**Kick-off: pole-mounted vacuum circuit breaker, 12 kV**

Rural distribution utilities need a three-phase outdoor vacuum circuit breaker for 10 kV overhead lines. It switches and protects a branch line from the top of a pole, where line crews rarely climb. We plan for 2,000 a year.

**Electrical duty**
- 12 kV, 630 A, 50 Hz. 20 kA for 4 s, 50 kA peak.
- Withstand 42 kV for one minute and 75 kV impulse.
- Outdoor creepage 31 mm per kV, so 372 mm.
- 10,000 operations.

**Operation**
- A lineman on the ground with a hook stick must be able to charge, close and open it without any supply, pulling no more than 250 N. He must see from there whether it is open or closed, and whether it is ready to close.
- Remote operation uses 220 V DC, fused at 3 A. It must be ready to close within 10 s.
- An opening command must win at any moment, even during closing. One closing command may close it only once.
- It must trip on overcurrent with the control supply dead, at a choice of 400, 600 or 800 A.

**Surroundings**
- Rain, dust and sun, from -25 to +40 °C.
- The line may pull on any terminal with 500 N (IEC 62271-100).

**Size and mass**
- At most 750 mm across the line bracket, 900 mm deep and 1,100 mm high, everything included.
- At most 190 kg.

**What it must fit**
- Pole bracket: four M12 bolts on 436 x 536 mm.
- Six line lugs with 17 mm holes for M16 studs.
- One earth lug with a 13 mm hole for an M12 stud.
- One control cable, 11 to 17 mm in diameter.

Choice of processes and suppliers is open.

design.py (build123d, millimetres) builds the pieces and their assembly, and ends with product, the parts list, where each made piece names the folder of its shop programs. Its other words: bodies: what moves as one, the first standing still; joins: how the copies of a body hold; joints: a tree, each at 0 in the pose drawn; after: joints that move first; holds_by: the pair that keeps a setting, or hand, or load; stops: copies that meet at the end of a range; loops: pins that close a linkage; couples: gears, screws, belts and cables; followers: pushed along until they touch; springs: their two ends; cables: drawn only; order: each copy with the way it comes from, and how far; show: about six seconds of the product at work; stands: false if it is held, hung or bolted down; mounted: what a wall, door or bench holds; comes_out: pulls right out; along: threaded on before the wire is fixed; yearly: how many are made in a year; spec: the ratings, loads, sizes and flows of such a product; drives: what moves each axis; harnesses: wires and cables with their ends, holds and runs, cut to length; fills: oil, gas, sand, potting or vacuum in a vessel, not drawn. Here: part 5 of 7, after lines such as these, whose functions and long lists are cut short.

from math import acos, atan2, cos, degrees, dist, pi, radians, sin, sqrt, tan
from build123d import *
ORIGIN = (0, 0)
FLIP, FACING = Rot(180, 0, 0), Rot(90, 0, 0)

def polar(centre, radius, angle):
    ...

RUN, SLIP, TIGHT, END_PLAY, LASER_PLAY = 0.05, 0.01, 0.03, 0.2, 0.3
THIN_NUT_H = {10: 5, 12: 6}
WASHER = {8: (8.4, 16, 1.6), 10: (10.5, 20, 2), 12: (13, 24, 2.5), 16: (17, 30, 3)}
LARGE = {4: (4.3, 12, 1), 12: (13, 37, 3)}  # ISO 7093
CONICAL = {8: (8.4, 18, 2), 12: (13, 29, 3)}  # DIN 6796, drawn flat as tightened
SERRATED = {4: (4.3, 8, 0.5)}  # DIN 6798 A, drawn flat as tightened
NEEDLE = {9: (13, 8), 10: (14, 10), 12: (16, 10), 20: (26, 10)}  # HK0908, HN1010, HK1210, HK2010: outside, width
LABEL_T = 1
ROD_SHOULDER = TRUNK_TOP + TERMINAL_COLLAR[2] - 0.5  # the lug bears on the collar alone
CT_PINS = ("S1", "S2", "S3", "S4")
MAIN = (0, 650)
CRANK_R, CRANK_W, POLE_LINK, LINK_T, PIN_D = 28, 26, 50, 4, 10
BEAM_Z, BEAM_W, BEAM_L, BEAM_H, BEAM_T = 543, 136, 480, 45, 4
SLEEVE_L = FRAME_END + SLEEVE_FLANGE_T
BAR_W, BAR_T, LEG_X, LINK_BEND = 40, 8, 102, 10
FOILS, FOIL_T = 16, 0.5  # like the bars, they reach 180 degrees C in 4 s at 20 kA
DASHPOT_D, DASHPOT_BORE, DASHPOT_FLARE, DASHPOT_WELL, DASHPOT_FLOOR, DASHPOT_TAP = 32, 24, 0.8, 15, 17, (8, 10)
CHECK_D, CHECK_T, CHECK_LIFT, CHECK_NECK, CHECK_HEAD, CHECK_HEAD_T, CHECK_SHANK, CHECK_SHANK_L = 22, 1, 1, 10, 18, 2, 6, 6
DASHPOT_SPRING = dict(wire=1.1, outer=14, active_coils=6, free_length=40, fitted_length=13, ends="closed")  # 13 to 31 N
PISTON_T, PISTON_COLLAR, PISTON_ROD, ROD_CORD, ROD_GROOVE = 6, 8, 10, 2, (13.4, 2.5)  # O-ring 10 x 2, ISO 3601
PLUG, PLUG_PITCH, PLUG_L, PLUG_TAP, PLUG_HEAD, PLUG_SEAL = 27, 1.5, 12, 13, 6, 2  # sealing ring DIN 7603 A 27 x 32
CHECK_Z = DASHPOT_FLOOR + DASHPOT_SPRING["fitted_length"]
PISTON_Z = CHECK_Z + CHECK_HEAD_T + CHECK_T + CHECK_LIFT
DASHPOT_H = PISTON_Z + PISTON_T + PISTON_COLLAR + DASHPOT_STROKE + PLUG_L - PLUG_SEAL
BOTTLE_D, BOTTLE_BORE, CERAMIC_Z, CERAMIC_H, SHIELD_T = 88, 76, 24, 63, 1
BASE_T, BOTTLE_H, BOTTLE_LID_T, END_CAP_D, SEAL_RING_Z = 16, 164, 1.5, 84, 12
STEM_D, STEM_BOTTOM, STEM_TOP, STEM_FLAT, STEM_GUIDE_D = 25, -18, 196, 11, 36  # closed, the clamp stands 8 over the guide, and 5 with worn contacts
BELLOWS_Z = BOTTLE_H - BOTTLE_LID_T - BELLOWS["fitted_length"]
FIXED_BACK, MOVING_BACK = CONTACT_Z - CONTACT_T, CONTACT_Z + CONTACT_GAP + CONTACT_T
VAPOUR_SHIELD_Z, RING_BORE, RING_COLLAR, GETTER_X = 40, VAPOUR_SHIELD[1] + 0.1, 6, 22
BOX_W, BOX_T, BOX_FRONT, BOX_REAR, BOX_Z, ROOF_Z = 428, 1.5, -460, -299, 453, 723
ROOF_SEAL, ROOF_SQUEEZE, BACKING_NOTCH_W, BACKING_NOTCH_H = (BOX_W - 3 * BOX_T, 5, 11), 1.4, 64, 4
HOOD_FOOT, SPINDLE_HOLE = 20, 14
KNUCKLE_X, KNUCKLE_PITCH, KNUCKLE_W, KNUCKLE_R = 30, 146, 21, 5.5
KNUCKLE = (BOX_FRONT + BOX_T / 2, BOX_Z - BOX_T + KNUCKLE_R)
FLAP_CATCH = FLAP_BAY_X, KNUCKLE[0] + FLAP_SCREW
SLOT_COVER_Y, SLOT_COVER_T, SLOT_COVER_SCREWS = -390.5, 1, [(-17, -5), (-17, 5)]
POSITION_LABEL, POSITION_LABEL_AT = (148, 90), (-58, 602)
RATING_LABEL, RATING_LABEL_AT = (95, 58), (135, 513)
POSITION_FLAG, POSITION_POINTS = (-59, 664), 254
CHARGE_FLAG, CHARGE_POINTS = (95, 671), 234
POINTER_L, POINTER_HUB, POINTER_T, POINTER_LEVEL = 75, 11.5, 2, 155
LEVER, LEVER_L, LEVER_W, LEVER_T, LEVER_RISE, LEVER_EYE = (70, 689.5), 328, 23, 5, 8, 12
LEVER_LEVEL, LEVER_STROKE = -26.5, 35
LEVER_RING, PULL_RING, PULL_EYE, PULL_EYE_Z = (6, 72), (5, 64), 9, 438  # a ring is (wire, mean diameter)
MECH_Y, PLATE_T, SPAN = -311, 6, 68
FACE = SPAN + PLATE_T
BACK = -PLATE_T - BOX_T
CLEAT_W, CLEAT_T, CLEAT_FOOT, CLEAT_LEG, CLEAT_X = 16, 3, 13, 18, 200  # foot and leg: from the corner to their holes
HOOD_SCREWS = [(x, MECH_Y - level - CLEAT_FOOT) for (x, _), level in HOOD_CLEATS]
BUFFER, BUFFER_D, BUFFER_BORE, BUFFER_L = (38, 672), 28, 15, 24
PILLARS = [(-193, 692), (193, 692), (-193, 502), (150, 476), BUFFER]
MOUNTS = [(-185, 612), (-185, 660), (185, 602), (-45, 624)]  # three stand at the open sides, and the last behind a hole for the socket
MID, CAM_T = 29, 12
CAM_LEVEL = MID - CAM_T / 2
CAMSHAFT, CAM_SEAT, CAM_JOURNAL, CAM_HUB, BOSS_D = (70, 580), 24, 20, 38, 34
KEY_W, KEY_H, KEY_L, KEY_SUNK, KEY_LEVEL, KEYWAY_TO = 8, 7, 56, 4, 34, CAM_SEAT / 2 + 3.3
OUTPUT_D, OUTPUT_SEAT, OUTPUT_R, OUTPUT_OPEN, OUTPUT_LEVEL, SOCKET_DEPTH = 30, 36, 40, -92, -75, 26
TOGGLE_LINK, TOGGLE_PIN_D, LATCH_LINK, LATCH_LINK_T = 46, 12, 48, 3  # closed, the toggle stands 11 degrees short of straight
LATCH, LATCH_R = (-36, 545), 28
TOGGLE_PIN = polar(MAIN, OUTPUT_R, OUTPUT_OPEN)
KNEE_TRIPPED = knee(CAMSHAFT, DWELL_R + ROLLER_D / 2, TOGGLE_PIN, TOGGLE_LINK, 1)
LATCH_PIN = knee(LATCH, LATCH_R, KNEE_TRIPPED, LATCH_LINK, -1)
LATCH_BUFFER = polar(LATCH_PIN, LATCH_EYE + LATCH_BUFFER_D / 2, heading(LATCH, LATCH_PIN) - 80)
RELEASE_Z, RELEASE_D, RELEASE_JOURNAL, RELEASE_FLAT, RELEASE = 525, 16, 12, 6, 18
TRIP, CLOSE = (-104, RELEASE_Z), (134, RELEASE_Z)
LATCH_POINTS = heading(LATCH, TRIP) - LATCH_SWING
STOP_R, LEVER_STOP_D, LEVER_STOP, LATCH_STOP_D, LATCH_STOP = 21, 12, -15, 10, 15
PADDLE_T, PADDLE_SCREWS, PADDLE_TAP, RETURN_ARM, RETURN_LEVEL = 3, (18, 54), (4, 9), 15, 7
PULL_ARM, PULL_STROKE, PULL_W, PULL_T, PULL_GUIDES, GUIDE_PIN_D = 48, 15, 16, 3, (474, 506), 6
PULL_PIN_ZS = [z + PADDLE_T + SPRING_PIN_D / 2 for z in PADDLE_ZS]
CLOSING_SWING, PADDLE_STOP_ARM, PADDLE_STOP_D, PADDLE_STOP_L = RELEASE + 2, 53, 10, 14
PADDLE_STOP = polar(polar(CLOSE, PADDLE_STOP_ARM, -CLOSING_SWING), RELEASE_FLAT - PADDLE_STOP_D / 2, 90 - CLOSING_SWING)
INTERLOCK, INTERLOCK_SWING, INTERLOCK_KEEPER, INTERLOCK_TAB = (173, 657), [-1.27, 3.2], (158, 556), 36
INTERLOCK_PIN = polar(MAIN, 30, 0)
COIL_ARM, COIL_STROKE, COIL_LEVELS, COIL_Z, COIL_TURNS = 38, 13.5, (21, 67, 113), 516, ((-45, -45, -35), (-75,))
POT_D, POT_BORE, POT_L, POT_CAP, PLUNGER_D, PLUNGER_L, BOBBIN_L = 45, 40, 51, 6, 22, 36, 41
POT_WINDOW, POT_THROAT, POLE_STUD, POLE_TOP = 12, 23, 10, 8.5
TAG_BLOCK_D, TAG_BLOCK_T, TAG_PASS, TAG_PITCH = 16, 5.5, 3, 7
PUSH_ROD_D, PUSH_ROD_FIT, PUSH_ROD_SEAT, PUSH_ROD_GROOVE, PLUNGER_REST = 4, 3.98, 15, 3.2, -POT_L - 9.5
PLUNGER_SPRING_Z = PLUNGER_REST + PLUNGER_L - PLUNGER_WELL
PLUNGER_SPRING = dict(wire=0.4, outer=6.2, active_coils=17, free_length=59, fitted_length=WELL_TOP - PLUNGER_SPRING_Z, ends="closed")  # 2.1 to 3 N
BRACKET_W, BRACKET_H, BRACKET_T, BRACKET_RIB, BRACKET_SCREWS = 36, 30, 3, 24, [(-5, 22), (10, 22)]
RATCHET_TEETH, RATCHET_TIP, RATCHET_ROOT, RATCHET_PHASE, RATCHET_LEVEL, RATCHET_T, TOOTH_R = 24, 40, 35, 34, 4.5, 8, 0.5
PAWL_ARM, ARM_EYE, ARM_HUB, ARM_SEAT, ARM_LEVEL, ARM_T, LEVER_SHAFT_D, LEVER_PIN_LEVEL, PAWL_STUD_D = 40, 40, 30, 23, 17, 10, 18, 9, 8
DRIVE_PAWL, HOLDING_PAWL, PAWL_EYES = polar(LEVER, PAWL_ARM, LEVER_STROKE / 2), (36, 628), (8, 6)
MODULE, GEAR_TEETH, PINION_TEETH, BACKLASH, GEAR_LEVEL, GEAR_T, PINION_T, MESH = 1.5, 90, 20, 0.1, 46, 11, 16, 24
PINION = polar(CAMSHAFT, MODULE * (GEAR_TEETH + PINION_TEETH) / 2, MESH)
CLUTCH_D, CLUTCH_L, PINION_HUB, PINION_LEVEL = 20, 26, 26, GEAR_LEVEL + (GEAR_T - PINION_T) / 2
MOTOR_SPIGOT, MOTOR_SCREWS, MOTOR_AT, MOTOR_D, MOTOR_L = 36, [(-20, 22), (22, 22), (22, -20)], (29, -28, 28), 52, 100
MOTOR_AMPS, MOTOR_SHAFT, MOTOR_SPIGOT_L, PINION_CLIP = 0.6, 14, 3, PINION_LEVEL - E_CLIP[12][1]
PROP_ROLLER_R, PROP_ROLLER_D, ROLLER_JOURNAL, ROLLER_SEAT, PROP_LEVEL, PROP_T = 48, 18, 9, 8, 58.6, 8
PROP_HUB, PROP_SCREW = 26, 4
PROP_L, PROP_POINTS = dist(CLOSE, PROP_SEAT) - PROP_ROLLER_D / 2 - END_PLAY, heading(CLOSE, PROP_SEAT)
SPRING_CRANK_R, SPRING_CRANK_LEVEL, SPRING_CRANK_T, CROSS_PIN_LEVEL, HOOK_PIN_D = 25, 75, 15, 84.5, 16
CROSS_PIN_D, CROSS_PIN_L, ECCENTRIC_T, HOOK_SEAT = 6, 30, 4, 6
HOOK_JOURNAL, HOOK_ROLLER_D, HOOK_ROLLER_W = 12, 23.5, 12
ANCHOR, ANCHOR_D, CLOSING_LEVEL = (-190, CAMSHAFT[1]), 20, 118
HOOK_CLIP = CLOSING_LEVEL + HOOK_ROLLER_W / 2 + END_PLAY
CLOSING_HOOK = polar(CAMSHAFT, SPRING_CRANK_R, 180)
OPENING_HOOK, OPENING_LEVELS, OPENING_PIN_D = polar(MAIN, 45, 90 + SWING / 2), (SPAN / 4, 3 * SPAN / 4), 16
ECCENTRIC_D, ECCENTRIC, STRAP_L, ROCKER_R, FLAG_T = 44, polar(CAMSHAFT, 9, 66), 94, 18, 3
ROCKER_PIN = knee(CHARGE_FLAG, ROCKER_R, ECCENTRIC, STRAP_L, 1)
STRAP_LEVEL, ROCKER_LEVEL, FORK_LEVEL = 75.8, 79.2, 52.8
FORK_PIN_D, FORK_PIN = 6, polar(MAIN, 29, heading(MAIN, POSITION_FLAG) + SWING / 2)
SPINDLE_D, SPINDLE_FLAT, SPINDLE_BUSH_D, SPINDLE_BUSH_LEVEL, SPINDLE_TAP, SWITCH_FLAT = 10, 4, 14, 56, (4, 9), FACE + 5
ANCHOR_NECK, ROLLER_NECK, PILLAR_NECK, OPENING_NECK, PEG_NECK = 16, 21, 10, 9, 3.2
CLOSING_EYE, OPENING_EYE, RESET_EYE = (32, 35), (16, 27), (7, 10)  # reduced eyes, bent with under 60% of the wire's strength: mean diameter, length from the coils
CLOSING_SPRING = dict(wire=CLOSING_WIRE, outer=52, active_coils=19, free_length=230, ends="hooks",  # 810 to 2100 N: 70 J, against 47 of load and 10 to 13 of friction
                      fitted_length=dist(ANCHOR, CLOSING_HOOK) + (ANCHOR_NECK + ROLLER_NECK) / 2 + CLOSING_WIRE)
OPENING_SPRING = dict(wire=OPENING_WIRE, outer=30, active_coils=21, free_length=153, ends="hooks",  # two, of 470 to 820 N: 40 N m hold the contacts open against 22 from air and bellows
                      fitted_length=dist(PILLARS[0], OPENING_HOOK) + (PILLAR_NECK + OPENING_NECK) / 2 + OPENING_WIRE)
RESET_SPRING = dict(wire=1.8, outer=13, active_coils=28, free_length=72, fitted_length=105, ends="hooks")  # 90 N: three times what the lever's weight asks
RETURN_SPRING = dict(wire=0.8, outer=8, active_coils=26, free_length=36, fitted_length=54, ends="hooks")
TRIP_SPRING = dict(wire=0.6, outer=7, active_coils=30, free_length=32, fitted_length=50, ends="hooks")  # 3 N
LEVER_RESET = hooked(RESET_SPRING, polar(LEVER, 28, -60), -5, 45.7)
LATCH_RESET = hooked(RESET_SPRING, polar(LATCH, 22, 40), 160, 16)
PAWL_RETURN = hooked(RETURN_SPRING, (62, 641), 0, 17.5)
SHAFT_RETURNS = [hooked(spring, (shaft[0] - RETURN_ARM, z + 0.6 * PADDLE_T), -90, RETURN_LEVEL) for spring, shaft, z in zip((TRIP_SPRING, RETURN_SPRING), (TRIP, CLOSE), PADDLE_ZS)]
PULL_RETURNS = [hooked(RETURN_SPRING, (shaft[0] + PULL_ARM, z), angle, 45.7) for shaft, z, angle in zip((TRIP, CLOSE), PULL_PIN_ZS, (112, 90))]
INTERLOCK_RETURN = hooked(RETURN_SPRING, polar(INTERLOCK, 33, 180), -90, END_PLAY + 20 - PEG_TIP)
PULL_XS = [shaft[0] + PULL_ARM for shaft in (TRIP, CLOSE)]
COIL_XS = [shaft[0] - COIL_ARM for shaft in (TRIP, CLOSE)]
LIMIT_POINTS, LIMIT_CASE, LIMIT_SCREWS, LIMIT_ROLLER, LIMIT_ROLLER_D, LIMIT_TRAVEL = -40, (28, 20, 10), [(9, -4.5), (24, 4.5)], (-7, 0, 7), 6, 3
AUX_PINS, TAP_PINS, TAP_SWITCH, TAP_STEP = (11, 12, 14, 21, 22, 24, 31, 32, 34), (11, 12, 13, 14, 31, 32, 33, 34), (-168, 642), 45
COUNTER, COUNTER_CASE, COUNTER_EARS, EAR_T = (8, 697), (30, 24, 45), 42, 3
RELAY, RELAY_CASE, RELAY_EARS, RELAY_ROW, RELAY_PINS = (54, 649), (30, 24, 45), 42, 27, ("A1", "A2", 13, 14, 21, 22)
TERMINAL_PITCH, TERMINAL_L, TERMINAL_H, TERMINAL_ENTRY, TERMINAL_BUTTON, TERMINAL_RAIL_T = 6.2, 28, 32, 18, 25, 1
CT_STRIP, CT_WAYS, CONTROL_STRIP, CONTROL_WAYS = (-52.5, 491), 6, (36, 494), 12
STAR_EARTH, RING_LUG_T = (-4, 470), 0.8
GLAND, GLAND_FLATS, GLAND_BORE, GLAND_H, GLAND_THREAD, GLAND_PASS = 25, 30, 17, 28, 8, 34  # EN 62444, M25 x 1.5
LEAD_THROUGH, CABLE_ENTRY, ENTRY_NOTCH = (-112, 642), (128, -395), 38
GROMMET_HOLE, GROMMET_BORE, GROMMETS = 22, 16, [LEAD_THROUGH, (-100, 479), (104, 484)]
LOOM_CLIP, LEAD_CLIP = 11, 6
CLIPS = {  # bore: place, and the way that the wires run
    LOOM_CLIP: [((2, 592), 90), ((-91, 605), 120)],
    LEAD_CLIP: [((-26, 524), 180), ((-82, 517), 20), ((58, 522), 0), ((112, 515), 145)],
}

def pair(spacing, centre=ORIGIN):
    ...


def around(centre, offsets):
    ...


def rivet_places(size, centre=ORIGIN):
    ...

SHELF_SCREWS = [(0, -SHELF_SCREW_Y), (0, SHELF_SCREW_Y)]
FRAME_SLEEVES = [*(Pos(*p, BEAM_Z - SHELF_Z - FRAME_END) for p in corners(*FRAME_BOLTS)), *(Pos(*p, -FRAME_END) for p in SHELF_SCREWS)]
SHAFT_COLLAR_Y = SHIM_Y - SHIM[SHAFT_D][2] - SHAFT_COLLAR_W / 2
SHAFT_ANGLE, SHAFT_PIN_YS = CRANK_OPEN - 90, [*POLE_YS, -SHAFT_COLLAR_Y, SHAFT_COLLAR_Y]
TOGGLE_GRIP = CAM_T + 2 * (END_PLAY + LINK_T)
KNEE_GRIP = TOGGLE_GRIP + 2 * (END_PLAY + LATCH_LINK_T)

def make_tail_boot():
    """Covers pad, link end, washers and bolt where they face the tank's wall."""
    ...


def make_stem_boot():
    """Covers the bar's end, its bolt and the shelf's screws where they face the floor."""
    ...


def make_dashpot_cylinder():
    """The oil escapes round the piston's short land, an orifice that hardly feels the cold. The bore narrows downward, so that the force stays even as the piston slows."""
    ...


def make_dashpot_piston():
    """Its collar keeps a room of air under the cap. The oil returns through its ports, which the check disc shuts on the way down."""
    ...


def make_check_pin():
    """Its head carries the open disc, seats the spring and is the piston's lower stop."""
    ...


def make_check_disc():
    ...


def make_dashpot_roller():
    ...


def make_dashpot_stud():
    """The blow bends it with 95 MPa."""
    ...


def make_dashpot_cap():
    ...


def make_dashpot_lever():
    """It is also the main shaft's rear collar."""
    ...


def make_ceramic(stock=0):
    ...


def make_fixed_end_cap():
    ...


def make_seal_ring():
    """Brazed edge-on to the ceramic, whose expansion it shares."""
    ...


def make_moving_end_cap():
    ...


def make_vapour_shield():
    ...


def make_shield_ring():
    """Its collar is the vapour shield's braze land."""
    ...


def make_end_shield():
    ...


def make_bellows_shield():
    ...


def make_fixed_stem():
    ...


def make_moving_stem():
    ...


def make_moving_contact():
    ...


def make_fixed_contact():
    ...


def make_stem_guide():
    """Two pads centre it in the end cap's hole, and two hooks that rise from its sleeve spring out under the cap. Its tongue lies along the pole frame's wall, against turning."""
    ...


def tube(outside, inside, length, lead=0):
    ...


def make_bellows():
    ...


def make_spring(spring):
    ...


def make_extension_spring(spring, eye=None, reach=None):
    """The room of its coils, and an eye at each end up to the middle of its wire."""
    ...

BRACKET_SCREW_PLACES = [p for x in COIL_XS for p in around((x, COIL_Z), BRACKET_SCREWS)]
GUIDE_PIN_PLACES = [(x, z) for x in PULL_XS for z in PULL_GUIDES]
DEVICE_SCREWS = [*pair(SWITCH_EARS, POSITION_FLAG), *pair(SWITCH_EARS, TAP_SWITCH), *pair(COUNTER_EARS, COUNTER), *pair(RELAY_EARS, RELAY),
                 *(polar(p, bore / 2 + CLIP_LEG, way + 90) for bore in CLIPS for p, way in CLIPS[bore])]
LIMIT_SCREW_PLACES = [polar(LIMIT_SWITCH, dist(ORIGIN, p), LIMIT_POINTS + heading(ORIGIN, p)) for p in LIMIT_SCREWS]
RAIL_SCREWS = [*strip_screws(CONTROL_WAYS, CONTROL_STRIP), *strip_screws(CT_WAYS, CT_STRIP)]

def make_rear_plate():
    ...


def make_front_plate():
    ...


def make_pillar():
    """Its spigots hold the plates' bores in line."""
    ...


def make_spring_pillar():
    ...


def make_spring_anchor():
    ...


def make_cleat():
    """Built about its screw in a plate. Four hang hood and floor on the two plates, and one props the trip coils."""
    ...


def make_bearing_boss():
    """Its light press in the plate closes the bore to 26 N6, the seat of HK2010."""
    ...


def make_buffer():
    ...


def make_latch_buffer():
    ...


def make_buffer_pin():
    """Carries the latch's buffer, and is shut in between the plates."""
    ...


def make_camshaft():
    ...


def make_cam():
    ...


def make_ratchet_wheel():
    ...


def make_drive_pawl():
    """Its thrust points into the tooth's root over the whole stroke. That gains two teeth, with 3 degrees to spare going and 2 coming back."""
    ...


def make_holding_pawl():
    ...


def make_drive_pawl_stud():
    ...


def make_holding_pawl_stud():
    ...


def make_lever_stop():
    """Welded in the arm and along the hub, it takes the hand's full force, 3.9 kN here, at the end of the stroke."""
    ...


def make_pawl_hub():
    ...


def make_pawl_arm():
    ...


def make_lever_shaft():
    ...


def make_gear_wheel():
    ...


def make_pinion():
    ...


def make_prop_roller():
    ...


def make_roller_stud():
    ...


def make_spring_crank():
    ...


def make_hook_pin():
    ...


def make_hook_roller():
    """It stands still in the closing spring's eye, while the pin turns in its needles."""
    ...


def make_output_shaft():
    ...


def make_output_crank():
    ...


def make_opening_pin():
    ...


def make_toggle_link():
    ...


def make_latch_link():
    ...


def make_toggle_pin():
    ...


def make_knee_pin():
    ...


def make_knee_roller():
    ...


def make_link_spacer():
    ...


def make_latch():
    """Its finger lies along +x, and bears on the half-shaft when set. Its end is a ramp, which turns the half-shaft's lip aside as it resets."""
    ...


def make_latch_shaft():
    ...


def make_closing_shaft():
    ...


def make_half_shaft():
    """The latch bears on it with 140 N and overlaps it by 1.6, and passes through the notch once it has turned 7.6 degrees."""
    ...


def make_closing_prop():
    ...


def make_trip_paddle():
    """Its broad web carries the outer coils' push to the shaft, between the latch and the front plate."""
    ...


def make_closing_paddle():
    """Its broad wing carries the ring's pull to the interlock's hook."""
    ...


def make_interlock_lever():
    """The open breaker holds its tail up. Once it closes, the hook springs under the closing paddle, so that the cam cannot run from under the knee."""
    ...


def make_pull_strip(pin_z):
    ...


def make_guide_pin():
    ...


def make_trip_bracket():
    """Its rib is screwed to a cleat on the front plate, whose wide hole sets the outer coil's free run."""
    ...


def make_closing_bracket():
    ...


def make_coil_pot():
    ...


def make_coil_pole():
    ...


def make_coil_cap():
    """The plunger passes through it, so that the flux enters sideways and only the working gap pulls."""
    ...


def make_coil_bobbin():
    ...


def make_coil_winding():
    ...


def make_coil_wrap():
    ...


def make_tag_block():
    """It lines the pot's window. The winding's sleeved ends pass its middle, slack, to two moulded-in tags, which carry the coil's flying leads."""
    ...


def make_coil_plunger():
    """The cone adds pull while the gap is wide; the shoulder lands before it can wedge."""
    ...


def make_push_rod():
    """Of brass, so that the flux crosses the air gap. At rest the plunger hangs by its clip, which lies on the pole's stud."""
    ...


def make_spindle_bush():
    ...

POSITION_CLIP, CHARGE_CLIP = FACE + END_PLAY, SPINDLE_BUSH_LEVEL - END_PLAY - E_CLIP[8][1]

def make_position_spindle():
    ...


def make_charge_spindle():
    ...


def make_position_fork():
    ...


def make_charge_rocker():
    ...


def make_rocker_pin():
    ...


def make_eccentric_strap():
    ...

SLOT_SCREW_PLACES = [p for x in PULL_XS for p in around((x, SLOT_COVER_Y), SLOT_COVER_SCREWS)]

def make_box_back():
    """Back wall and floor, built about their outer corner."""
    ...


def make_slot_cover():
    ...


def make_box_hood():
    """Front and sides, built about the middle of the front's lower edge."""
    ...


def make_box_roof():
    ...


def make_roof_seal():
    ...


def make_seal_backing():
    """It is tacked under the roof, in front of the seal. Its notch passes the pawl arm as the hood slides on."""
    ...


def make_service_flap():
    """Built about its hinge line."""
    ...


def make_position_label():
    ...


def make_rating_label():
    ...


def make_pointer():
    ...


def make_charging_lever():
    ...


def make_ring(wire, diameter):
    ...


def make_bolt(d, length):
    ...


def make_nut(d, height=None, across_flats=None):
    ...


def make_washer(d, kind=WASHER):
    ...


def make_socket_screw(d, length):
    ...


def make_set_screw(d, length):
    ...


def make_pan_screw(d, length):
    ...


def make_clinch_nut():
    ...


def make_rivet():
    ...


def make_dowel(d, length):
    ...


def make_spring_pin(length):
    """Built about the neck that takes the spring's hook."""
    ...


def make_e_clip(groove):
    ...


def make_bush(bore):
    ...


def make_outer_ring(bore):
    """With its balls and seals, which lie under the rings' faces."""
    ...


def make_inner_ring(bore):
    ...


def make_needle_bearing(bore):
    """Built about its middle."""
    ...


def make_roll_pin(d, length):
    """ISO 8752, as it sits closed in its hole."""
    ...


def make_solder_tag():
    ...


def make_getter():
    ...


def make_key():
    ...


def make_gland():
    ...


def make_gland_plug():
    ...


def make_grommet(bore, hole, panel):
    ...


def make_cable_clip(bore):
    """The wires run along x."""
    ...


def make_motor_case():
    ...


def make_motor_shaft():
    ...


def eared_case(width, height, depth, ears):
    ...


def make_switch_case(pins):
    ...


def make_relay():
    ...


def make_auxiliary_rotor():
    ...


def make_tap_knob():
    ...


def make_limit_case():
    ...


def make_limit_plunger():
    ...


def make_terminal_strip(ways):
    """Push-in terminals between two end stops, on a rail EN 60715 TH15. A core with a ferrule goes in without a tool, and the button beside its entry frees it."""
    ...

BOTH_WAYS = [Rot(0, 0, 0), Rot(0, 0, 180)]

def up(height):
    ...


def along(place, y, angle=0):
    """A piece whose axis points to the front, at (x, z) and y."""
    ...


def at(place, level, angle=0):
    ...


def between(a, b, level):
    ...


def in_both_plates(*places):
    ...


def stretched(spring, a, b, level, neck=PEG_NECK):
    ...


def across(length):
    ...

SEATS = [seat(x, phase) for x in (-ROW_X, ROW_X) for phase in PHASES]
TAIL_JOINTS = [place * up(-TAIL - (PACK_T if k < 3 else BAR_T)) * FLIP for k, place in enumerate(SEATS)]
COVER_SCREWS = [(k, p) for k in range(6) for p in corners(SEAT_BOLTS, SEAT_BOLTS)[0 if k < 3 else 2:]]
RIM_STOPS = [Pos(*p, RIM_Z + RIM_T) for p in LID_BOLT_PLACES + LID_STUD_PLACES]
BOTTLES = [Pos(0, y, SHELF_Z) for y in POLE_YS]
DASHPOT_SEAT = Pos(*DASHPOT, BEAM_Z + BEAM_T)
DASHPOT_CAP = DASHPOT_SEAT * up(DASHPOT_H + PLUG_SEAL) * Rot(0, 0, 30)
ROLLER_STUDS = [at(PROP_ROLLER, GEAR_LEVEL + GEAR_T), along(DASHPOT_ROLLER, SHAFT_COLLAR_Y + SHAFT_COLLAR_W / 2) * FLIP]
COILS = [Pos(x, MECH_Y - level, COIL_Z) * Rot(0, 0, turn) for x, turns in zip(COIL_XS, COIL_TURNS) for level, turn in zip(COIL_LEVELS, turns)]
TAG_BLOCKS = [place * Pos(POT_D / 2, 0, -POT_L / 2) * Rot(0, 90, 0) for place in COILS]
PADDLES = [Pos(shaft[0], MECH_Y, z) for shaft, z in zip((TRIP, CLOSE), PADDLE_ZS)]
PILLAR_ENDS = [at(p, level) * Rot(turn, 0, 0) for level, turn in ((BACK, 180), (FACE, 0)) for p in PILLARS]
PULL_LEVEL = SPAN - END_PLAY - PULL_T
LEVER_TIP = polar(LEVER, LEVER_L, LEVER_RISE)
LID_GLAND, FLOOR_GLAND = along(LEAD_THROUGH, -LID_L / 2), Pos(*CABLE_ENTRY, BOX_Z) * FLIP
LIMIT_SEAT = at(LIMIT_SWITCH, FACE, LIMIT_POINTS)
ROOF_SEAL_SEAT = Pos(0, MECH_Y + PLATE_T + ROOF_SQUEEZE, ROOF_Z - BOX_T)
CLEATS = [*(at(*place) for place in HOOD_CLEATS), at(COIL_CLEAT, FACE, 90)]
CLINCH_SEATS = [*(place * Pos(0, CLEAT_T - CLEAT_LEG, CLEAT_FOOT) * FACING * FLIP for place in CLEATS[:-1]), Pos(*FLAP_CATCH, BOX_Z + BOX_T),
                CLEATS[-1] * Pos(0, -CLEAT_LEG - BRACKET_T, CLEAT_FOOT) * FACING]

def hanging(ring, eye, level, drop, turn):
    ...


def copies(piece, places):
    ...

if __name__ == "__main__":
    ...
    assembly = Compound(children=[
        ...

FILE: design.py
        *copies(make_tail_boot(), [place * FLIP * BOTH_WAYS[k // 3] for k, place in enumerate(TAIL_JOINTS)]),  # Tail boot
        *copies(make_stem_boot(), [place * up(STEM_BOTTOM - BAR_T) for place in BOTTLES]),  # Stem boot

        along(MAIN, SHAFT_COLLAR_Y) * make_dashpot_lever(),  # Dashpot lever-1
        DASHPOT_SEAT * make_dashpot_cylinder(),  # Dashpot cylinder-1
        DASHPOT_SEAT * up(DASHPOT_FLOOR) * make_spring(DASHPOT_SPRING),  # Dashpot spring-1
        DASHPOT_SEAT * up(PISTON_Z) * make_dashpot_piston(),  # Dashpot piston-1
        DASHPOT_SEAT * up(CHECK_Z) * make_check_pin(),  # Check pin-1
        DASHPOT_SEAT * up(CHECK_Z + CHECK_HEAD_T) * make_check_disc(),  # Check disc-1
        DASHPOT_SEAT * up(DASHPOT_H) * tube(DASHPOT_D, PLUG + 0.3, PLUG_SEAL),  # Cap seal-1
        DASHPOT_CAP * make_dashpot_cap(),  # Dashpot cap-1
        DASHPOT_CAP * up(ROD_GROOVE[1] / 2) * make_ring(ROD_CORD, PISTON_ROD + ROD_CORD),  # Rod seal-1
        DASHPOT_SEAT * up(-BEAM_T) * FLIP * make_socket_screw(8, 12),  # Dashpot screw-1

        *copies(make_fixed_end_cap(), BOTTLES),  # Fixed end cap
        *copies(make_seal_ring(), [place * up(SEAL_RING_Z) for place in BOTTLES]),  # Seal ring
        *copies(make_moving_end_cap(), [place * up(BOTTLE_H) * FLIP for place in BOTTLES]),  # Moving end cap
        *copies(make_ceramic(), [place * up(CERAMIC_Z + z) for z in (0, CERAMIC_H + SHIELD_T) for place in BOTTLES]),  # Ceramic
        *copies(make_shield_ring(), [place * up(CERAMIC_Z + CERAMIC_H) for place in BOTTLES]),  # Shield ring
        *copies(make_vapour_shield(), [place * up(VAPOUR_SHIELD_Z) for place in BOTTLES]),  # Vapour shield
        *copies(make_getter(), [place * Pos(GETTER_X, 0, BASE_T) for place in BOTTLES]),  # Getter
        *copies(make_end_shield(), [place * end for end in (up(BASE_T), up(BOTTLE_H - BOTTLE_LID_T) * FLIP) for place in BOTTLES]),  # End shield
        *copies(make_fixed_stem(), [place * up(FIXED_BACK) * FLIP for place in BOTTLES]),  # Fixed stem
        *copies(make_moving_stem(), [place * up(MOVING_BACK) for place in BOTTLES]),  # Moving stem
        *copies(make_fixed_contact(), [place * up(FIXED_BACK) * FLIP for place in BOTTLES]),  # Fixed contact
        *copies(make_moving_contact(), [place * up(MOVING_BACK) for place in BOTTLES]),  # Moving contact
        *copies(make_bellows_shield(), [place * up(BELLOWS_Z - SHIELD_T) for place in BOTTLES]),  # Bellows shield
        *copies(make_bellows(), [place * up(BELLOWS_Z) for place in BOTTLES]),  # Bellows
        *copies(make_stem_guide(), [place * up(BOTTLE_H) for place in BOTTLES]),  # Stem guide
        *copies(make_washer(8, CONICAL), [place * Pos(*p, -SLEEVE_L) * FLIP for place in BOTTLES for p in SHELF_SCREWS]),  # Shelf washer
        *copies(make_socket_screw(8, 30), [place * Pos(*p, -SLEEVE_L - CONICAL[8][2]) * FLIP for place in BOTTLES for p in SHELF_SCREWS]),  # Shelf screw

        at(MAIN, -PLATE_T) * make_rear_plate(),  # Rear plate-1
        at(MAIN, SPAN) * make_front_plate(),  # Front plate-1
        at(PILLARS[0], 0) * make_spring_pillar(),  # Spring pillar-1
        *copies(make_pillar(), [at(p, 0) for p in PILLARS[1:]]),  # Pillar
        *copies(make_washer(8), PILLAR_ENDS),  # Pillar washer
        *copies(make_socket_screw(8, 16), [place * up(WASHER[8][2]) for place in PILLAR_ENDS]),  # Pillar screw
        *copies(make_washer(10), [at(p, 0) for p in MOUNTS]),  # Mounting washer
        *copies(make_bolt(10, 20), [at(p, WASHER[10][2]) for p in MOUNTS]),  # Mounting bolt
        at(ANCHOR, 0) * make_spring_anchor(),  # Spring anchor-1
        at(BUFFER, MID - BUFFER_L / 2) * make_buffer(),  # Buffer-1
        at(LATCH_BUFFER, 0) * make_buffer_pin(),  # Buffer pin-1
        at(LATCH_BUFFER, MID - BUFFER_L / 2) * make_latch_buffer(),  # Latch buffer-1
        *copies(make_bearing_boss(), in_both_plates(CAMSHAFT)),  # Bearing boss
        *copies(make_needle_bearing(CAM_JOURNAL), [place * up(NEEDLE[CAM_JOURNAL][1] / 2 - PLATE_T) for place in in_both_plates(CAMSHAFT)]),  # Needle bearing
        *copies(make_outer_ring(OUTPUT_D), in_both_plates(MAIN)),  # Output bearing
        *copies(make_inner_ring(OUTPUT_D), in_both_plates(MAIN)),  # Output bearing ring
        *copies(make_bush(LEVER_SHAFT_D), in_both_plates(LEVER)),  # Lever bush
        *copies(make_bush(RELEASE_JOURNAL), in_both_plates(CLOSE, LATCH)),  # Small bush
        *copies(make_outer_ring(RELEASE_JOURNAL), in_both_plates(TRIP)),  # Trip bearing
        *copies(make_inner_ring(RELEASE_JOURNAL), in_both_plates(TRIP)),  # Trip bearing ring

        at(CAMSHAFT, 0) * make_camshaft(),  # Camshaft-1
        at(CAMSHAFT, KEY_LEVEL) * Pos(CAM_SEAT / 2 - KEY_SUNK, 0, 0) * make_key(),  # Camshaft key-1
        at(CAMSHAFT, CAM_LEVEL) * make_cam(),  # Cam-1
        at(CAMSHAFT, RATCHET_LEVEL) * make_ratchet_wheel(),  # Ratchet wheel-1
        at(CAMSHAFT, GEAR_LEVEL) * make_gear_wheel(),  # Gear wheel-1
        ROLLER_STUDS[0] * make_roller_stud(),  # Roller stud-1
        ROLLER_STUDS[0] * up(END_PLAY) * make_prop_roller(),  # Prop roller-1
        ROLLER_STUDS[0] * up(END_PLAY + PROP_T / 2) * make_needle_bearing(ROLLER_JOURNAL),  # Prop bearing-1
        ROLLER_STUDS[1] * make_dashpot_stud(),  # Dashpot stud-1
        ROLLER_STUDS[1] * up(END_PLAY) * make_dashpot_roller(),  # Dashpot roller-1
        at(CAMSHAFT, SPRING_CRANK_LEVEL) * make_spring_crank(),  # Spring crank-1
        at(CLOSING_HOOK, 0) * make_hook_pin(),  # Hook pin-1
        at(CLOSING_HOOK, CLOSING_LEVEL) * make_hook_roller(),  # Hook roller-1
        at(CLOSING_HOOK, CLOSING_LEVEL) * make_needle_bearing(HOOK_JOURNAL),  # Hook bearing-1
        at(CLOSING_HOOK, HOOK_CLIP) * make_e_clip(10),  # Hook clip-1
        *copies(make_roll_pin(CROSS_PIN_D, CROSS_PIN_L),
                [at(p, level) * across(CROSS_PIN_L) for p, level in ((CAMSHAFT, CROSS_PIN_LEVEL), (LEVER, LEVER_PIN_LEVEL))]),  # Cross pin
        stretched(CLOSING_SPRING, ANCHOR, CLOSING_HOOK, CLOSING_LEVEL, ANCHOR_NECK) * make_extension_spring(CLOSING_SPRING, *CLOSING_EYE),  # Closing spring-1
        at(PINION, FACE) * make_motor_case(),  # Motor case-1
        at(PINION, 0) * make_motor_shaft(),  # Motor shaft-1
        *copies(make_socket_screw(6, 16), [at(p, SPAN) * FLIP for p in around(PINION, MOTOR_SCREWS)]),  # Motor screw
        at(PINION, PINION_LEVEL) * tube(CLUTCH_D, MOTOR_SHAFT - TIGHT, CLUTCH_L),  # Roller clutch-1
        at(PINION, PINION_LEVEL, MESH + 180 / PINION_TEETH) * make_pinion(),  # Pinion-1
        at(PINION, PINION_CLIP) * make_e_clip(12),  # Pinion clip-1
        at(LEVER, LEVER_LEVEL, LEVER_RISE) * make_charging_lever(),  # Charging lever-1
        hanging(LEVER_RING, LEVER_TIP, LEVER_LEVEL + LEVER_T / 2, 2.7, 18) * make_ring(*LEVER_RING),  # Lever ring-1
        at(LEVER, 0) * make_lever_shaft(),  # Lever shaft-1
        at(LEVER, ARM_LEVEL) * make_pawl_hub(),  # Pawl hub-1
        at(LEVER, ARM_LEVEL) * make_pawl_arm(),  # Pawl arm-1
        at(polar(LEVER, STOP_R, LEVER_STOP), 0) * make_lever_stop(),  # Lever stop-1

        at(DRIVE_PAWL, RATCHET_LEVEL) * make_drive_pawl(),  # Drive pawl-1
        at(HOLDING_PAWL, RATCHET_LEVEL) * make_holding_pawl(),  # Holding pawl-1
        at(DRIVE_PAWL, ARM_LEVEL) * FLIP * make_drive_pawl_stud(),  # Drive pawl stud-1
        at(HOLDING_PAWL, 0) * make_holding_pawl_stud(),  # Holding pawl stud-1
        *copies(make_e_clip(6), [at(DRIVE_PAWL, RATCHET_LEVEL - END_PLAY, 180) * FLIP, at(HOLDING_PAWL, RATCHET_LEVEL + RATCHET_T + END_PLAY)]),  # Pawl clip

        at(MAIN, 0, SHAFT_ANGLE) * make_output_shaft(),  # Output shaft-1
        at(MAIN, CAM_LEVEL) * make_output_crank(),  # Output crank-1
        at(FORK_PIN, CAM_LEVEL) * make_dowel(FORK_PIN_D, 35),  # Fork pin-1
        at(OPENING_HOOK, 0) * make_opening_pin(),  # Opening pin-1
        *copies(make_extension_spring(OPENING_SPRING, *OPENING_EYE),
                [stretched(OPENING_SPRING, PILLARS[0], OPENING_HOOK, level, PILLAR_NECK) for level in OPENING_LEVELS]),  # Opening spring
        *copies(make_toggle_link(), [between(TOGGLE_PIN, KNEE_TRIPPED, MID + side) for side in (-TOGGLE_GRIP / 2, TOGGLE_GRIP / 2 - LINK_T)]),  # Toggle link
        *copies(make_latch_link(), [between(LATCH_PIN, KNEE_TRIPPED, MID + side) for side in (-KNEE_GRIP / 2, KNEE_GRIP / 2 - LATCH_LINK_T)]),  # Latch link
        *copies(make_link_spacer(), [at(LATCH_PIN, MID + side) for side in (-TOGGLE_GRIP / 2, TOGGLE_GRIP / 2 - LINK_T)]),  # Link spacer
        at(KNEE_TRIPPED, CAM_LEVEL) * make_knee_roller(),  # Knee roller-1
        at(KNEE_TRIPPED, MID) * make_needle_bearing(PIN_D),  # Knee bearing-1
        at(TOGGLE_PIN, MID - TOGGLE_GRIP / 2) * make_toggle_pin(),  # Toggle pin-1
        *copies(make_knee_pin(), [at(p, MID - KNEE_GRIP / 2) for p in (KNEE_TRIPPED, LATCH_PIN)]),  # Knee pin
        *copies(make_e_clip(8), [at(p, MID + KNEE_GRIP / 2 + END_PLAY, 180) for p in (KNEE_TRIPPED, LATCH_PIN)]),  # Toggle clip
        at(LATCH, CAM_LEVEL, LATCH_POINTS) * make_latch(),  # Latch-1
        at(LATCH, 0) * make_latch_shaft(),  # Latch shaft-1
        at(LATCH, CAM_LEVEL + CAM_T) * make_e_clip(12),  # Latch clip-1
        at(polar(LATCH, STOP_R, LATCH_POINTS + LATCH_STOP), 1 - PLATE_T) * make_dowel(LATCH_STOP_D, 40),  # Latch stop-1

        at(TRIP, 0) * make_half_shaft(),  # Half shaft-1
        at(CLOSE, 0) * make_closing_shaft(),  # Closing shaft-1
        at(CLOSE, PROP_LEVEL, PROP_POINTS) * make_closing_prop(),  # Closing prop-1
        at(CLOSE, PROP_LEVEL + PROP_T / 2, PROP_POINTS) * across(-PROP_HUB) * make_set_screw(PROP_SCREW, 5),  # Prop screw-1
        PADDLES[0] * make_trip_paddle(),  # Trip paddle-1
        PADDLES[1] * make_closing_paddle(),  # Closing paddle-1
        at(PADDLE_STOP, -PLATE_T) * make_dowel(PADDLE_STOP_D, PADDLE_STOP_L),  # Paddle stop-1
        *copies(make_pan_screw(4, 10), [place * Pos(0, -level, PADDLE_T) for place in PADDLES for level in PADDLE_SCREWS]),  # Paddle screw
        at((PULL_XS[0], PULL_EYE_Z), PULL_LEVEL) * make_pull_strip(PULL_PIN_ZS[0]),  # Trip pull strip-1
        at((PULL_XS[1], PULL_EYE_Z), PULL_LEVEL) * make_pull_strip(PULL_PIN_ZS[1]),  # Pull strip-1
        *copies(make_ring(*PULL_RING), [hanging(PULL_RING, (x, PULL_EYE_Z), PULL_LEVEL + PULL_T / 2, *lie) for x, lie in zip(PULL_XS, ((1.65, 30), (1.9, 0)))]),  # Pull ring
        *copies(make_guide_pin(), [*(at(p, SPAN) * FLIP for p in GUIDE_PIN_PLACES), at(INTERLOCK, 0), at(INTERLOCK_KEEPER, 0)]),  # Guide pin
        at(INTERLOCK, END_PLAY) * make_interlock_lever(),  # Interlock lever-1
        at(INTERLOCK_PIN, 0.5) * make_dowel(FORK_PIN_D, 35),  # Interlock pin-1
        Pos(COIL_XS[0], MECH_Y, COIL_Z) * make_trip_bracket(),  # Trip bracket-1
        Pos(COIL_XS[1], MECH_Y, COIL_Z) * make_closing_bracket(),  # Closing bracket-1
        *copies(make_socket_screw(5, 8), [at(p, BRACKET_T) for p in BRACKET_SCREW_PLACES]),  # Bracket screw
        CLEATS[-1] * Pos(0, CLEAT_T - CLEAT_LEG, CLEAT_FOOT) * FACING * FLIP * make_pan_screw(5, 10),  # Rib screw-1
        *copies(make_coil_pot(), COILS),  # Coil pot
        *copies(make_coil_pole(), COILS),  # Coil pole
        *copies(make_nut(10, THIN_NUT_H[10]), [place * up(BRACKET_T) for place in COILS]),  # Coil nut
        *copies(make_coil_cap(), [place * up(-POT_L) for place in COILS]),  # Coil cap
        *copies(make_coil_bobbin(), [place * up(POT_CAP - POT_L) for place in COILS]),  # Coil bobbin
        *copies(make_coil_winding(), [place * up(POT_CAP - POT_L + 1.5) for place in COILS[:2]]),  # Overcurrent winding
        *copies(make_coil_winding(), [place * up(POT_CAP - POT_L + 1.5) for place in COILS[2:]]),  # Shunt winding
        *copies(make_coil_wrap(), [place * up(POT_CAP - POT_L + 1.5) for place in COILS]),  # Coil wrap
        *copies(make_tag_block(), TAG_BLOCKS),  # Tag block
        *copies(make_solder_tag(), [place * Pos(*p, TAG_BLOCK_T) for place in TAG_BLOCKS for p in pair(TAG_PITCH)]),  # Solder tag
        *copies(make_coil_plunger(), [place * up(PLUNGER_REST) for place in COILS]),  # Coil plunger
        *copies(make_push_rod(), COILS),  # Push rod
        *copies(make_spring(PLUNGER_SPRING), [place * up(PLUNGER_SPRING_Z) for place in COILS]),  # Plunger spring
        *copies(make_e_clip(PUSH_ROD_GROOVE), [Pos(place.position) * up(POLE_TOP) for place in COILS]),  # Plunger clip

        *copies(make_extension_spring(RESET_SPRING, *RESET_EYE), [stretched(RESET_SPRING, *pegs) for pegs in (LEVER_RESET, LATCH_RESET)]),  # Reset spring
        stretched(TRIP_SPRING, *SHAFT_RETURNS[0]) * make_extension_spring(TRIP_SPRING),  # Trip spring-1
        *copies(make_extension_spring(RETURN_SPRING), [stretched(RETURN_SPRING, *pegs) for pegs in (SHAFT_RETURNS[1], *PULL_RETURNS, PAWL_RETURN, INTERLOCK_RETURN)]),  # Return spring
        *copies(make_spring_pin(16), [at(*PAWL_RETURN[1:]), at(*PAWL_RETURN[::2]), *(at(*spring[1:]) for spring in SHAFT_RETURNS)]),  # Peg 16
        *copies(make_spring_pin(20), [at(*LATCH_RESET[::2]) * FLIP, at(*INTERLOCK_RETURN[::2])]),  # Peg 20
        *copies(make_spring_pin(25), [*(at(*spring[::2]) * FLIP for spring in PULL_RETURNS), at(*LATCH_RESET[1:]), at(*INTERLOCK_RETURN[1:])]),  # Peg 25
        *copies(make_spring_pin(30), [*(at(*spring[1:]) * FLIP for spring in (*PULL_RETURNS, LEVER_RESET)), at(*LEVER_RESET[::2])]),  # Peg 30

        *copies(make_spindle_bush(), [at(p, SPAN) for p in (POSITION_FLAG, CHARGE_FLAG)]),  # Spindle bush
        at(POSITION_FLAG, 0, POSITION_POINTS) * make_position_spindle(),  # Position spindle-1
        at(CHARGE_FLAG, 0, CHARGE_POINTS) * make_charge_spindle(),  # Charge spindle-1
        *copies(make_e_clip(8), [at(POSITION_FLAG, POSITION_CLIP, -90), at(CHARGE_FLAG, CHARGE_CLIP, -90)]),  # Spindle clip
        between(POSITION_FLAG, FORK_PIN, FORK_LEVEL) * make_position_fork(),  # Position fork-1
        at(CHARGE_FLAG, ROCKER_LEVEL) * make_charge_rocker(),  # Charge rocker-1
        at(ROCKER_PIN, ROCKER_LEVEL) * FLIP * make_rocker_pin(),  # Rocker pin-1
        between(ECCENTRIC, ROCKER_PIN, STRAP_LEVEL) * make_eccentric_strap(),  # Eccentric strap-1
        *copies(make_pointer(), [at(POSITION_FLAG, POINTER_LEVEL, POSITION_POINTS), at(CHARGE_FLAG, POINTER_LEVEL, CHARGE_POINTS)]),  # Pointer
        *copies(make_washer(4, LARGE), [at(p, POINTER_LEVEL + POINTER_T) for p in (POSITION_FLAG, CHARGE_FLAG)]),  # Pointer washer
        *copies(make_pan_screw(4, 8), [at(p, POINTER_LEVEL + POINTER_T + LARGE[4][2]) for p in (POSITION_FLAG, CHARGE_FLAG)]),  # Pointer screw

        at(POSITION_FLAG, FACE) * make_switch_case(AUX_PINS),  # Auxiliary switch-1
        at(POSITION_FLAG, FACE, POSITION_POINTS) * make_auxiliary_rotor(),  # Auxiliary rotor-1
        at(TAP_SWITCH, FACE) * make_switch_case(TAP_PINS),  # Tap switch-1
        at(TAP_SWITCH, FACE, 90 - TAP_STEP) * make_tap_knob(),  # Tap knob-1
        LIMIT_SEAT * make_limit_case(),  # Limit switch-1
        LIMIT_SEAT * make_limit_plunger(),  # Limit button-1
        *copies(make_pan_screw(3, 16), [at(p, FACE + LIMIT_CASE[2]) for p in LIMIT_SCREW_PLACES]),  # Limit screw
        at(COUNTER, FACE) * eared_case(*COUNTER_CASE, COUNTER_EARS),  # Counter-1
        at(RELAY, FACE) * make_relay(),  # Lockout relay-1
        at(CONTROL_STRIP, FACE) * make_terminal_strip(CONTROL_WAYS),  # Control terminals-1
        at(CT_STRIP, FACE) * make_terminal_strip(CT_WAYS),  # CT terminals-1
        *copies(make_pan_screw(4, 8), [at(p, FACE + EAR_T) for p in DEVICE_SCREWS]),  # Device screw
        *copies(make_pan_screw(4, 6), [at(p, FACE + TERMINAL_RAIL_T) for p in RAIL_SCREWS]),  # Rail screw
        at(STAR_EARTH, FACE + RING_LUG_T) * make_washer(4, SERRATED),  # Earth lock washer-1
        at(STAR_EARTH, FACE + RING_LUG_T + SERRATED[4][2]) * make_pan_screw(4, 8),  # Earth screw-1
        *copies(make_grommet(GROMMET_BORE, GROMMET_HOLE, PLATE_T), [at(p, SPAN) for p in GROMMETS]),  # Grommet
        *copies(make_cable_clip(LOOM_CLIP), [at(p, FACE, way) for p, way in CLIPS[LOOM_CLIP]]),  # Loom clip
        *copies(make_cable_clip(LEAD_CLIP), [at(p, FACE, way) for p, way in CLIPS[LEAD_CLIP]]),  # Lead clip

        Pos(0, MECH_Y - BACK, BOX_Z) * make_box_back(),  # Box back-1
        *copies(make_slot_cover(), [Pos(x, SLOT_COVER_Y, BOX_Z) for x in PULL_XS]),  # Slot cover
        *copies(make_pan_screw(2.9, 6.5), [Pos(*p, BOX_Z - SLOT_COVER_T) * FLIP for p in SLOT_SCREW_PLACES]),  # Slot cover screw
        Pos(0, BOX_FRONT, BOX_Z) * make_box_hood(),  # Box hood-1
        Pos(0, (BOX_FRONT + BOX_REAR) / 2, ROOF_Z) * make_box_roof(),  # Box roof-1
        *copies(make_grommet(SPINDLE_D, SPINDLE_HOLE, BOX_T), [along(p, BOX_FRONT + BOX_T) for p in (POSITION_FLAG, CHARGE_FLAG)]),  # Spindle grommet
        *copies(make_cleat(), CLEATS),  # Cleat
        *copies(make_socket_screw(5, 8), [place * up(CLEAT_T) for place in CLEATS]),  # Cleat screw
        ROOF_SEAL_SEAT * make_roof_seal(),  # Roof seal-1
        ROOF_SEAL_SEAT * Pos(0, -ROOF_SEAL[1]) * FACING * make_seal_backing(),  # Seal backing-1
        Pos(KNUCKLE_X, *KNUCKLE) * make_service_flap(),  # Service flap-1
        Pos(*FLAP_CATCH, BOX_Z - BOX_T) * FLIP * make_pan_screw(5, 8),  # Flap screw-1
        *copies(make_clinch_nut(), CLINCH_SEATS),  # Clinch nut
        *copies(make_pan_screw(5, 10), [Pos(*p, BOX_Z) * FLIP for p in HOOD_SCREWS]),  # Hood screw
        FLOOR_GLAND * make_gland(),  # Cable gland-1
        FLOOR_GLAND * up(GLAND_H) * make_gland_plug(),  # Gland plug-1
        Pos(*CABLE_ENTRY, BOX_Z + BOX_T) * make_nut(GLAND, 5, GLAND_FLATS + 2),  # Gland nut-1
        along(POSITION_LABEL_AT, BOX_FRONT) * make_position_label(),  # Position label-1
        along(RATING_LABEL_AT, BOX_FRONT) * make_rating_label(),  # Rating label-1
        *copies(make_rivet(), [along(p, BOX_FRONT - LABEL_T) for p in rivet_places(POSITION_LABEL, POSITION_LABEL_AT) + rivet_places(RATING_LABEL, RATING_LABEL_AT)]),  # Label rivet
    ])


# ---- Product

UP, DOWN, FRONT, REAR, LEFT, RIGHT = [0, 0, 1], [0, 0, -1], [0, -1, 0], [0, 1, 0], [-1, 0, 0], [1, 0, 0]
CLOCKWISE, ANTICLOCKWISE = REAR, FRONT
POLES, SIX, POLE_NAMES = (1, 2, 3), range(1, 7), {1: "Front", 2: "Middle", 3: "Rear"}
GREY = "#aebcc6 paint"
LINK_WASHERS, PULL_STRIPS = ("Link washer", "Link spring washer"), ("Trip pull strip-1", "Pull strip-1")


def some(piece, *numbers):
    return [f"{piece}-{n}" for n in numbers]


def first(piece, count):
    return some(piece, *range(1, count + 1))


def share(piece, count, k):
    """The k-th set of count copies."""
    return some(piece, *range((k - 1) * count + 1, k * count + 1))


def nth(k, *pieces):
    return [f"{piece}-{k}" for piece in pieces]


def made(material, finish, *names, **more):
    return {name: {"folder": name.lower().replace(" ", "_"), "material": material, "finish": finish, **more} for name in names}


def bought(kind, *names, **more):
    return {name: {"bought": kind, **more} for name in names}


def thread(male, d, pitch, start, end, place=ORIGIN):
    return {"male": male, "d": d, "pitch": pitch, "from": [*place, start], "to": [*place, end]}


def joined(how, host, *others):
    return [[other, host, how] for other in others]


def point(place, level):
    return [place[0], MECH_Y - level, place[1]]


def hinge(name, on, place, level, axis=CLOCKWISE, **more):
    return {"name": name, "type": "hinge", "on": on, "moves": name, "at": point(place, level), "axis": axis, **more}


def slide(name, where, axis, travel, back=0):
    return {"name": name, "type": "slide", "on": "frame", "moves": name, "at": where, "axis": axis, "range": [-back, travel]}


def stop(joint, value, *pieces):
    return {"joint": joint, "at": value, "between": list(pieces)}


def hooked_between(copy, bodies, a, b, level):
    return {"copy": copy, "from": [bodies[0], point(a, level)], "to": [bodies[1], point(b, level)]}


def put(names, way=None, travel=40, **more):
    return {"put": [names] if isinstance(names, str) else names, **({"from": way, "travel": travel} if way else {}), **more}


def unit(name, steps, way=None, travel=40, **more):
    return [{"group": name, "steps": steps}, put("@" + name, way, travel, **more)]


def outward(k, sign=1):
    return [sign * v for v in SEATS[k - 1].z_axis.direction]


def terminal(k):
    return list((SEATS[k - 1] * up(ROD_SHOULDER)).position)


def cap_of(k):
    return f"{('Red', 'Green', 'Yellow')[(k - 1) % 3]} cap-{(k + 2) // 3}"


def foils_of(k):
    return first(f"{POLE_NAMES[k]} foil link", FOILS)


def interrupter_steps(k):
    return [put(f"Fixed end cap-{k}"), put(f"Getter-{k}", UP), put(f"Fixed stem-{k}", UP, 60), put(f"Fixed contact-{k}", UP), put(f"End shield-{k}", UP, 70),
            put(f"Seal ring-{k}", UP, 70), put(f"Ceramic-{k}", UP, 70), put(f"Shield ring-{k}", UP), put(f"Vapour shield-{k}", UP, 70), put(f"Ceramic-{k + 3}", UP),
            *unit(f"moving end {k}", [put(f"Moving stem-{k}"), put(f"Moving contact-{k}", DOWN), put(f"Bellows shield-{k}", UP, 100), put(f"Bellows-{k}", UP, 100),
                                      *unit(f"moving cap {k}", [put(f"Moving end cap-{k}"), put(f"End shield-{k + 3}", DOWN)], UP, 70)], UP, 100)]


def pole_steps(k):
    return [put(f"Pole frame-{k}"), put(share("Frame sleeve", len(FRAME_SLEEVES), k), DOWN, 20),  # cast round them
            put(f"@interrupter {k}", path=[[0, 0, 20], [-130, 0, 0]]),
            put(share("Shelf washer", 2, k), DOWN), put(share("Shelf screw", 2, k), DOWN), put(f"Stem guide-{k}", path=[[0, 0, 65], [-100, 0, 0]]),
            *unit(f"stem clamp {k}", [put(f"Stem clamp-{k}"), put(f"Clamp screw-{k}", LEFT)], path=[[0, 0, 20], [-100, 0, 0]]),
            *unit(f"foil pack {k}", [put(foil, [1, 0, 1]) for foil in foils_of(k)], LEFT, 100), *(put(washer, UP) for washer in nth(k + 6, *LINK_WASHERS)),
            *unit(f"insulating rod {k}", [put(f"Insulating rod-{k}"), put(f"Rod stud-{k}", DOWN), put(f"Rod socket-{k}", UP)], UP, 240)]  # cast round both inserts


def drive_steps(k):
    return [put(f"Drive rod-{k}"), put(f"Rod lock nut-{k}", DOWN), put(f"Contact spring-{k}", UP, 120), put(f"Spring cup-{k}", UP, 100),
            put(f"Preload washer-{k}", UP), put(f"Preload nut-{k}", UP),  # while a press holds the cup down
            *unit(f"pinned link {k}", [put(f"Pole link-{k}"), put(some("Pole pin", k, k + 3), FRONT, 50)], FRONT, 50),
            put(f"Pole crank-{k}", REAR, 50), put(f"Pole link-{k + 3}", REAR), put(some("Pole clip", k, k + 3), LEFT, 20)]


def bushing_steps(k):
    out, inward = outward(k), outward(k, -1)
    return [put(f"Seat gasket-{k}", out), put([f"Gasket stop-{len(RIM_STOPS) + 4 * k - n}" for n in range(4)], out),
            *unit(f"bushing {k}", [put(f"Bushing rod-{k}"), put(f"Tail pad-{k}", inward), put(f"Bushing core-{k}", in_place="poured")], out, 360),
            put(f"Bushing cover-{k}", out, 290), put([f"Cover screw-{n + 1}" for n, (owner, _) in enumerate(COVER_SCREWS) if owner == k - 1], inward, 30)]


def transformer_steps(k):
    inward = outward(k + 3, -1)
    return [*unit(f"transformer {k}", [put(f"CT core-{k}"), put(f"CT winding-{k}", in_place="wound"), put(share("CT terminal", len(CT_PINS), k), inward),
                                       put(f"CT casing-{k}", in_place="poured"), put(share("CT terminal screw", len(CT_PINS), k), inward)], inward, 340),
            put(share("CT washer", 2, k), inward, 50), put(share("CT screw", 2, k), inward, 50)]


WINDINGS = first("Overcurrent winding", 2) + first("Shunt winding", 2)
COIL_JOINTS = ["overcurrent coil 1", "overcurrent coil 2", "trip coil", "closing coil"]
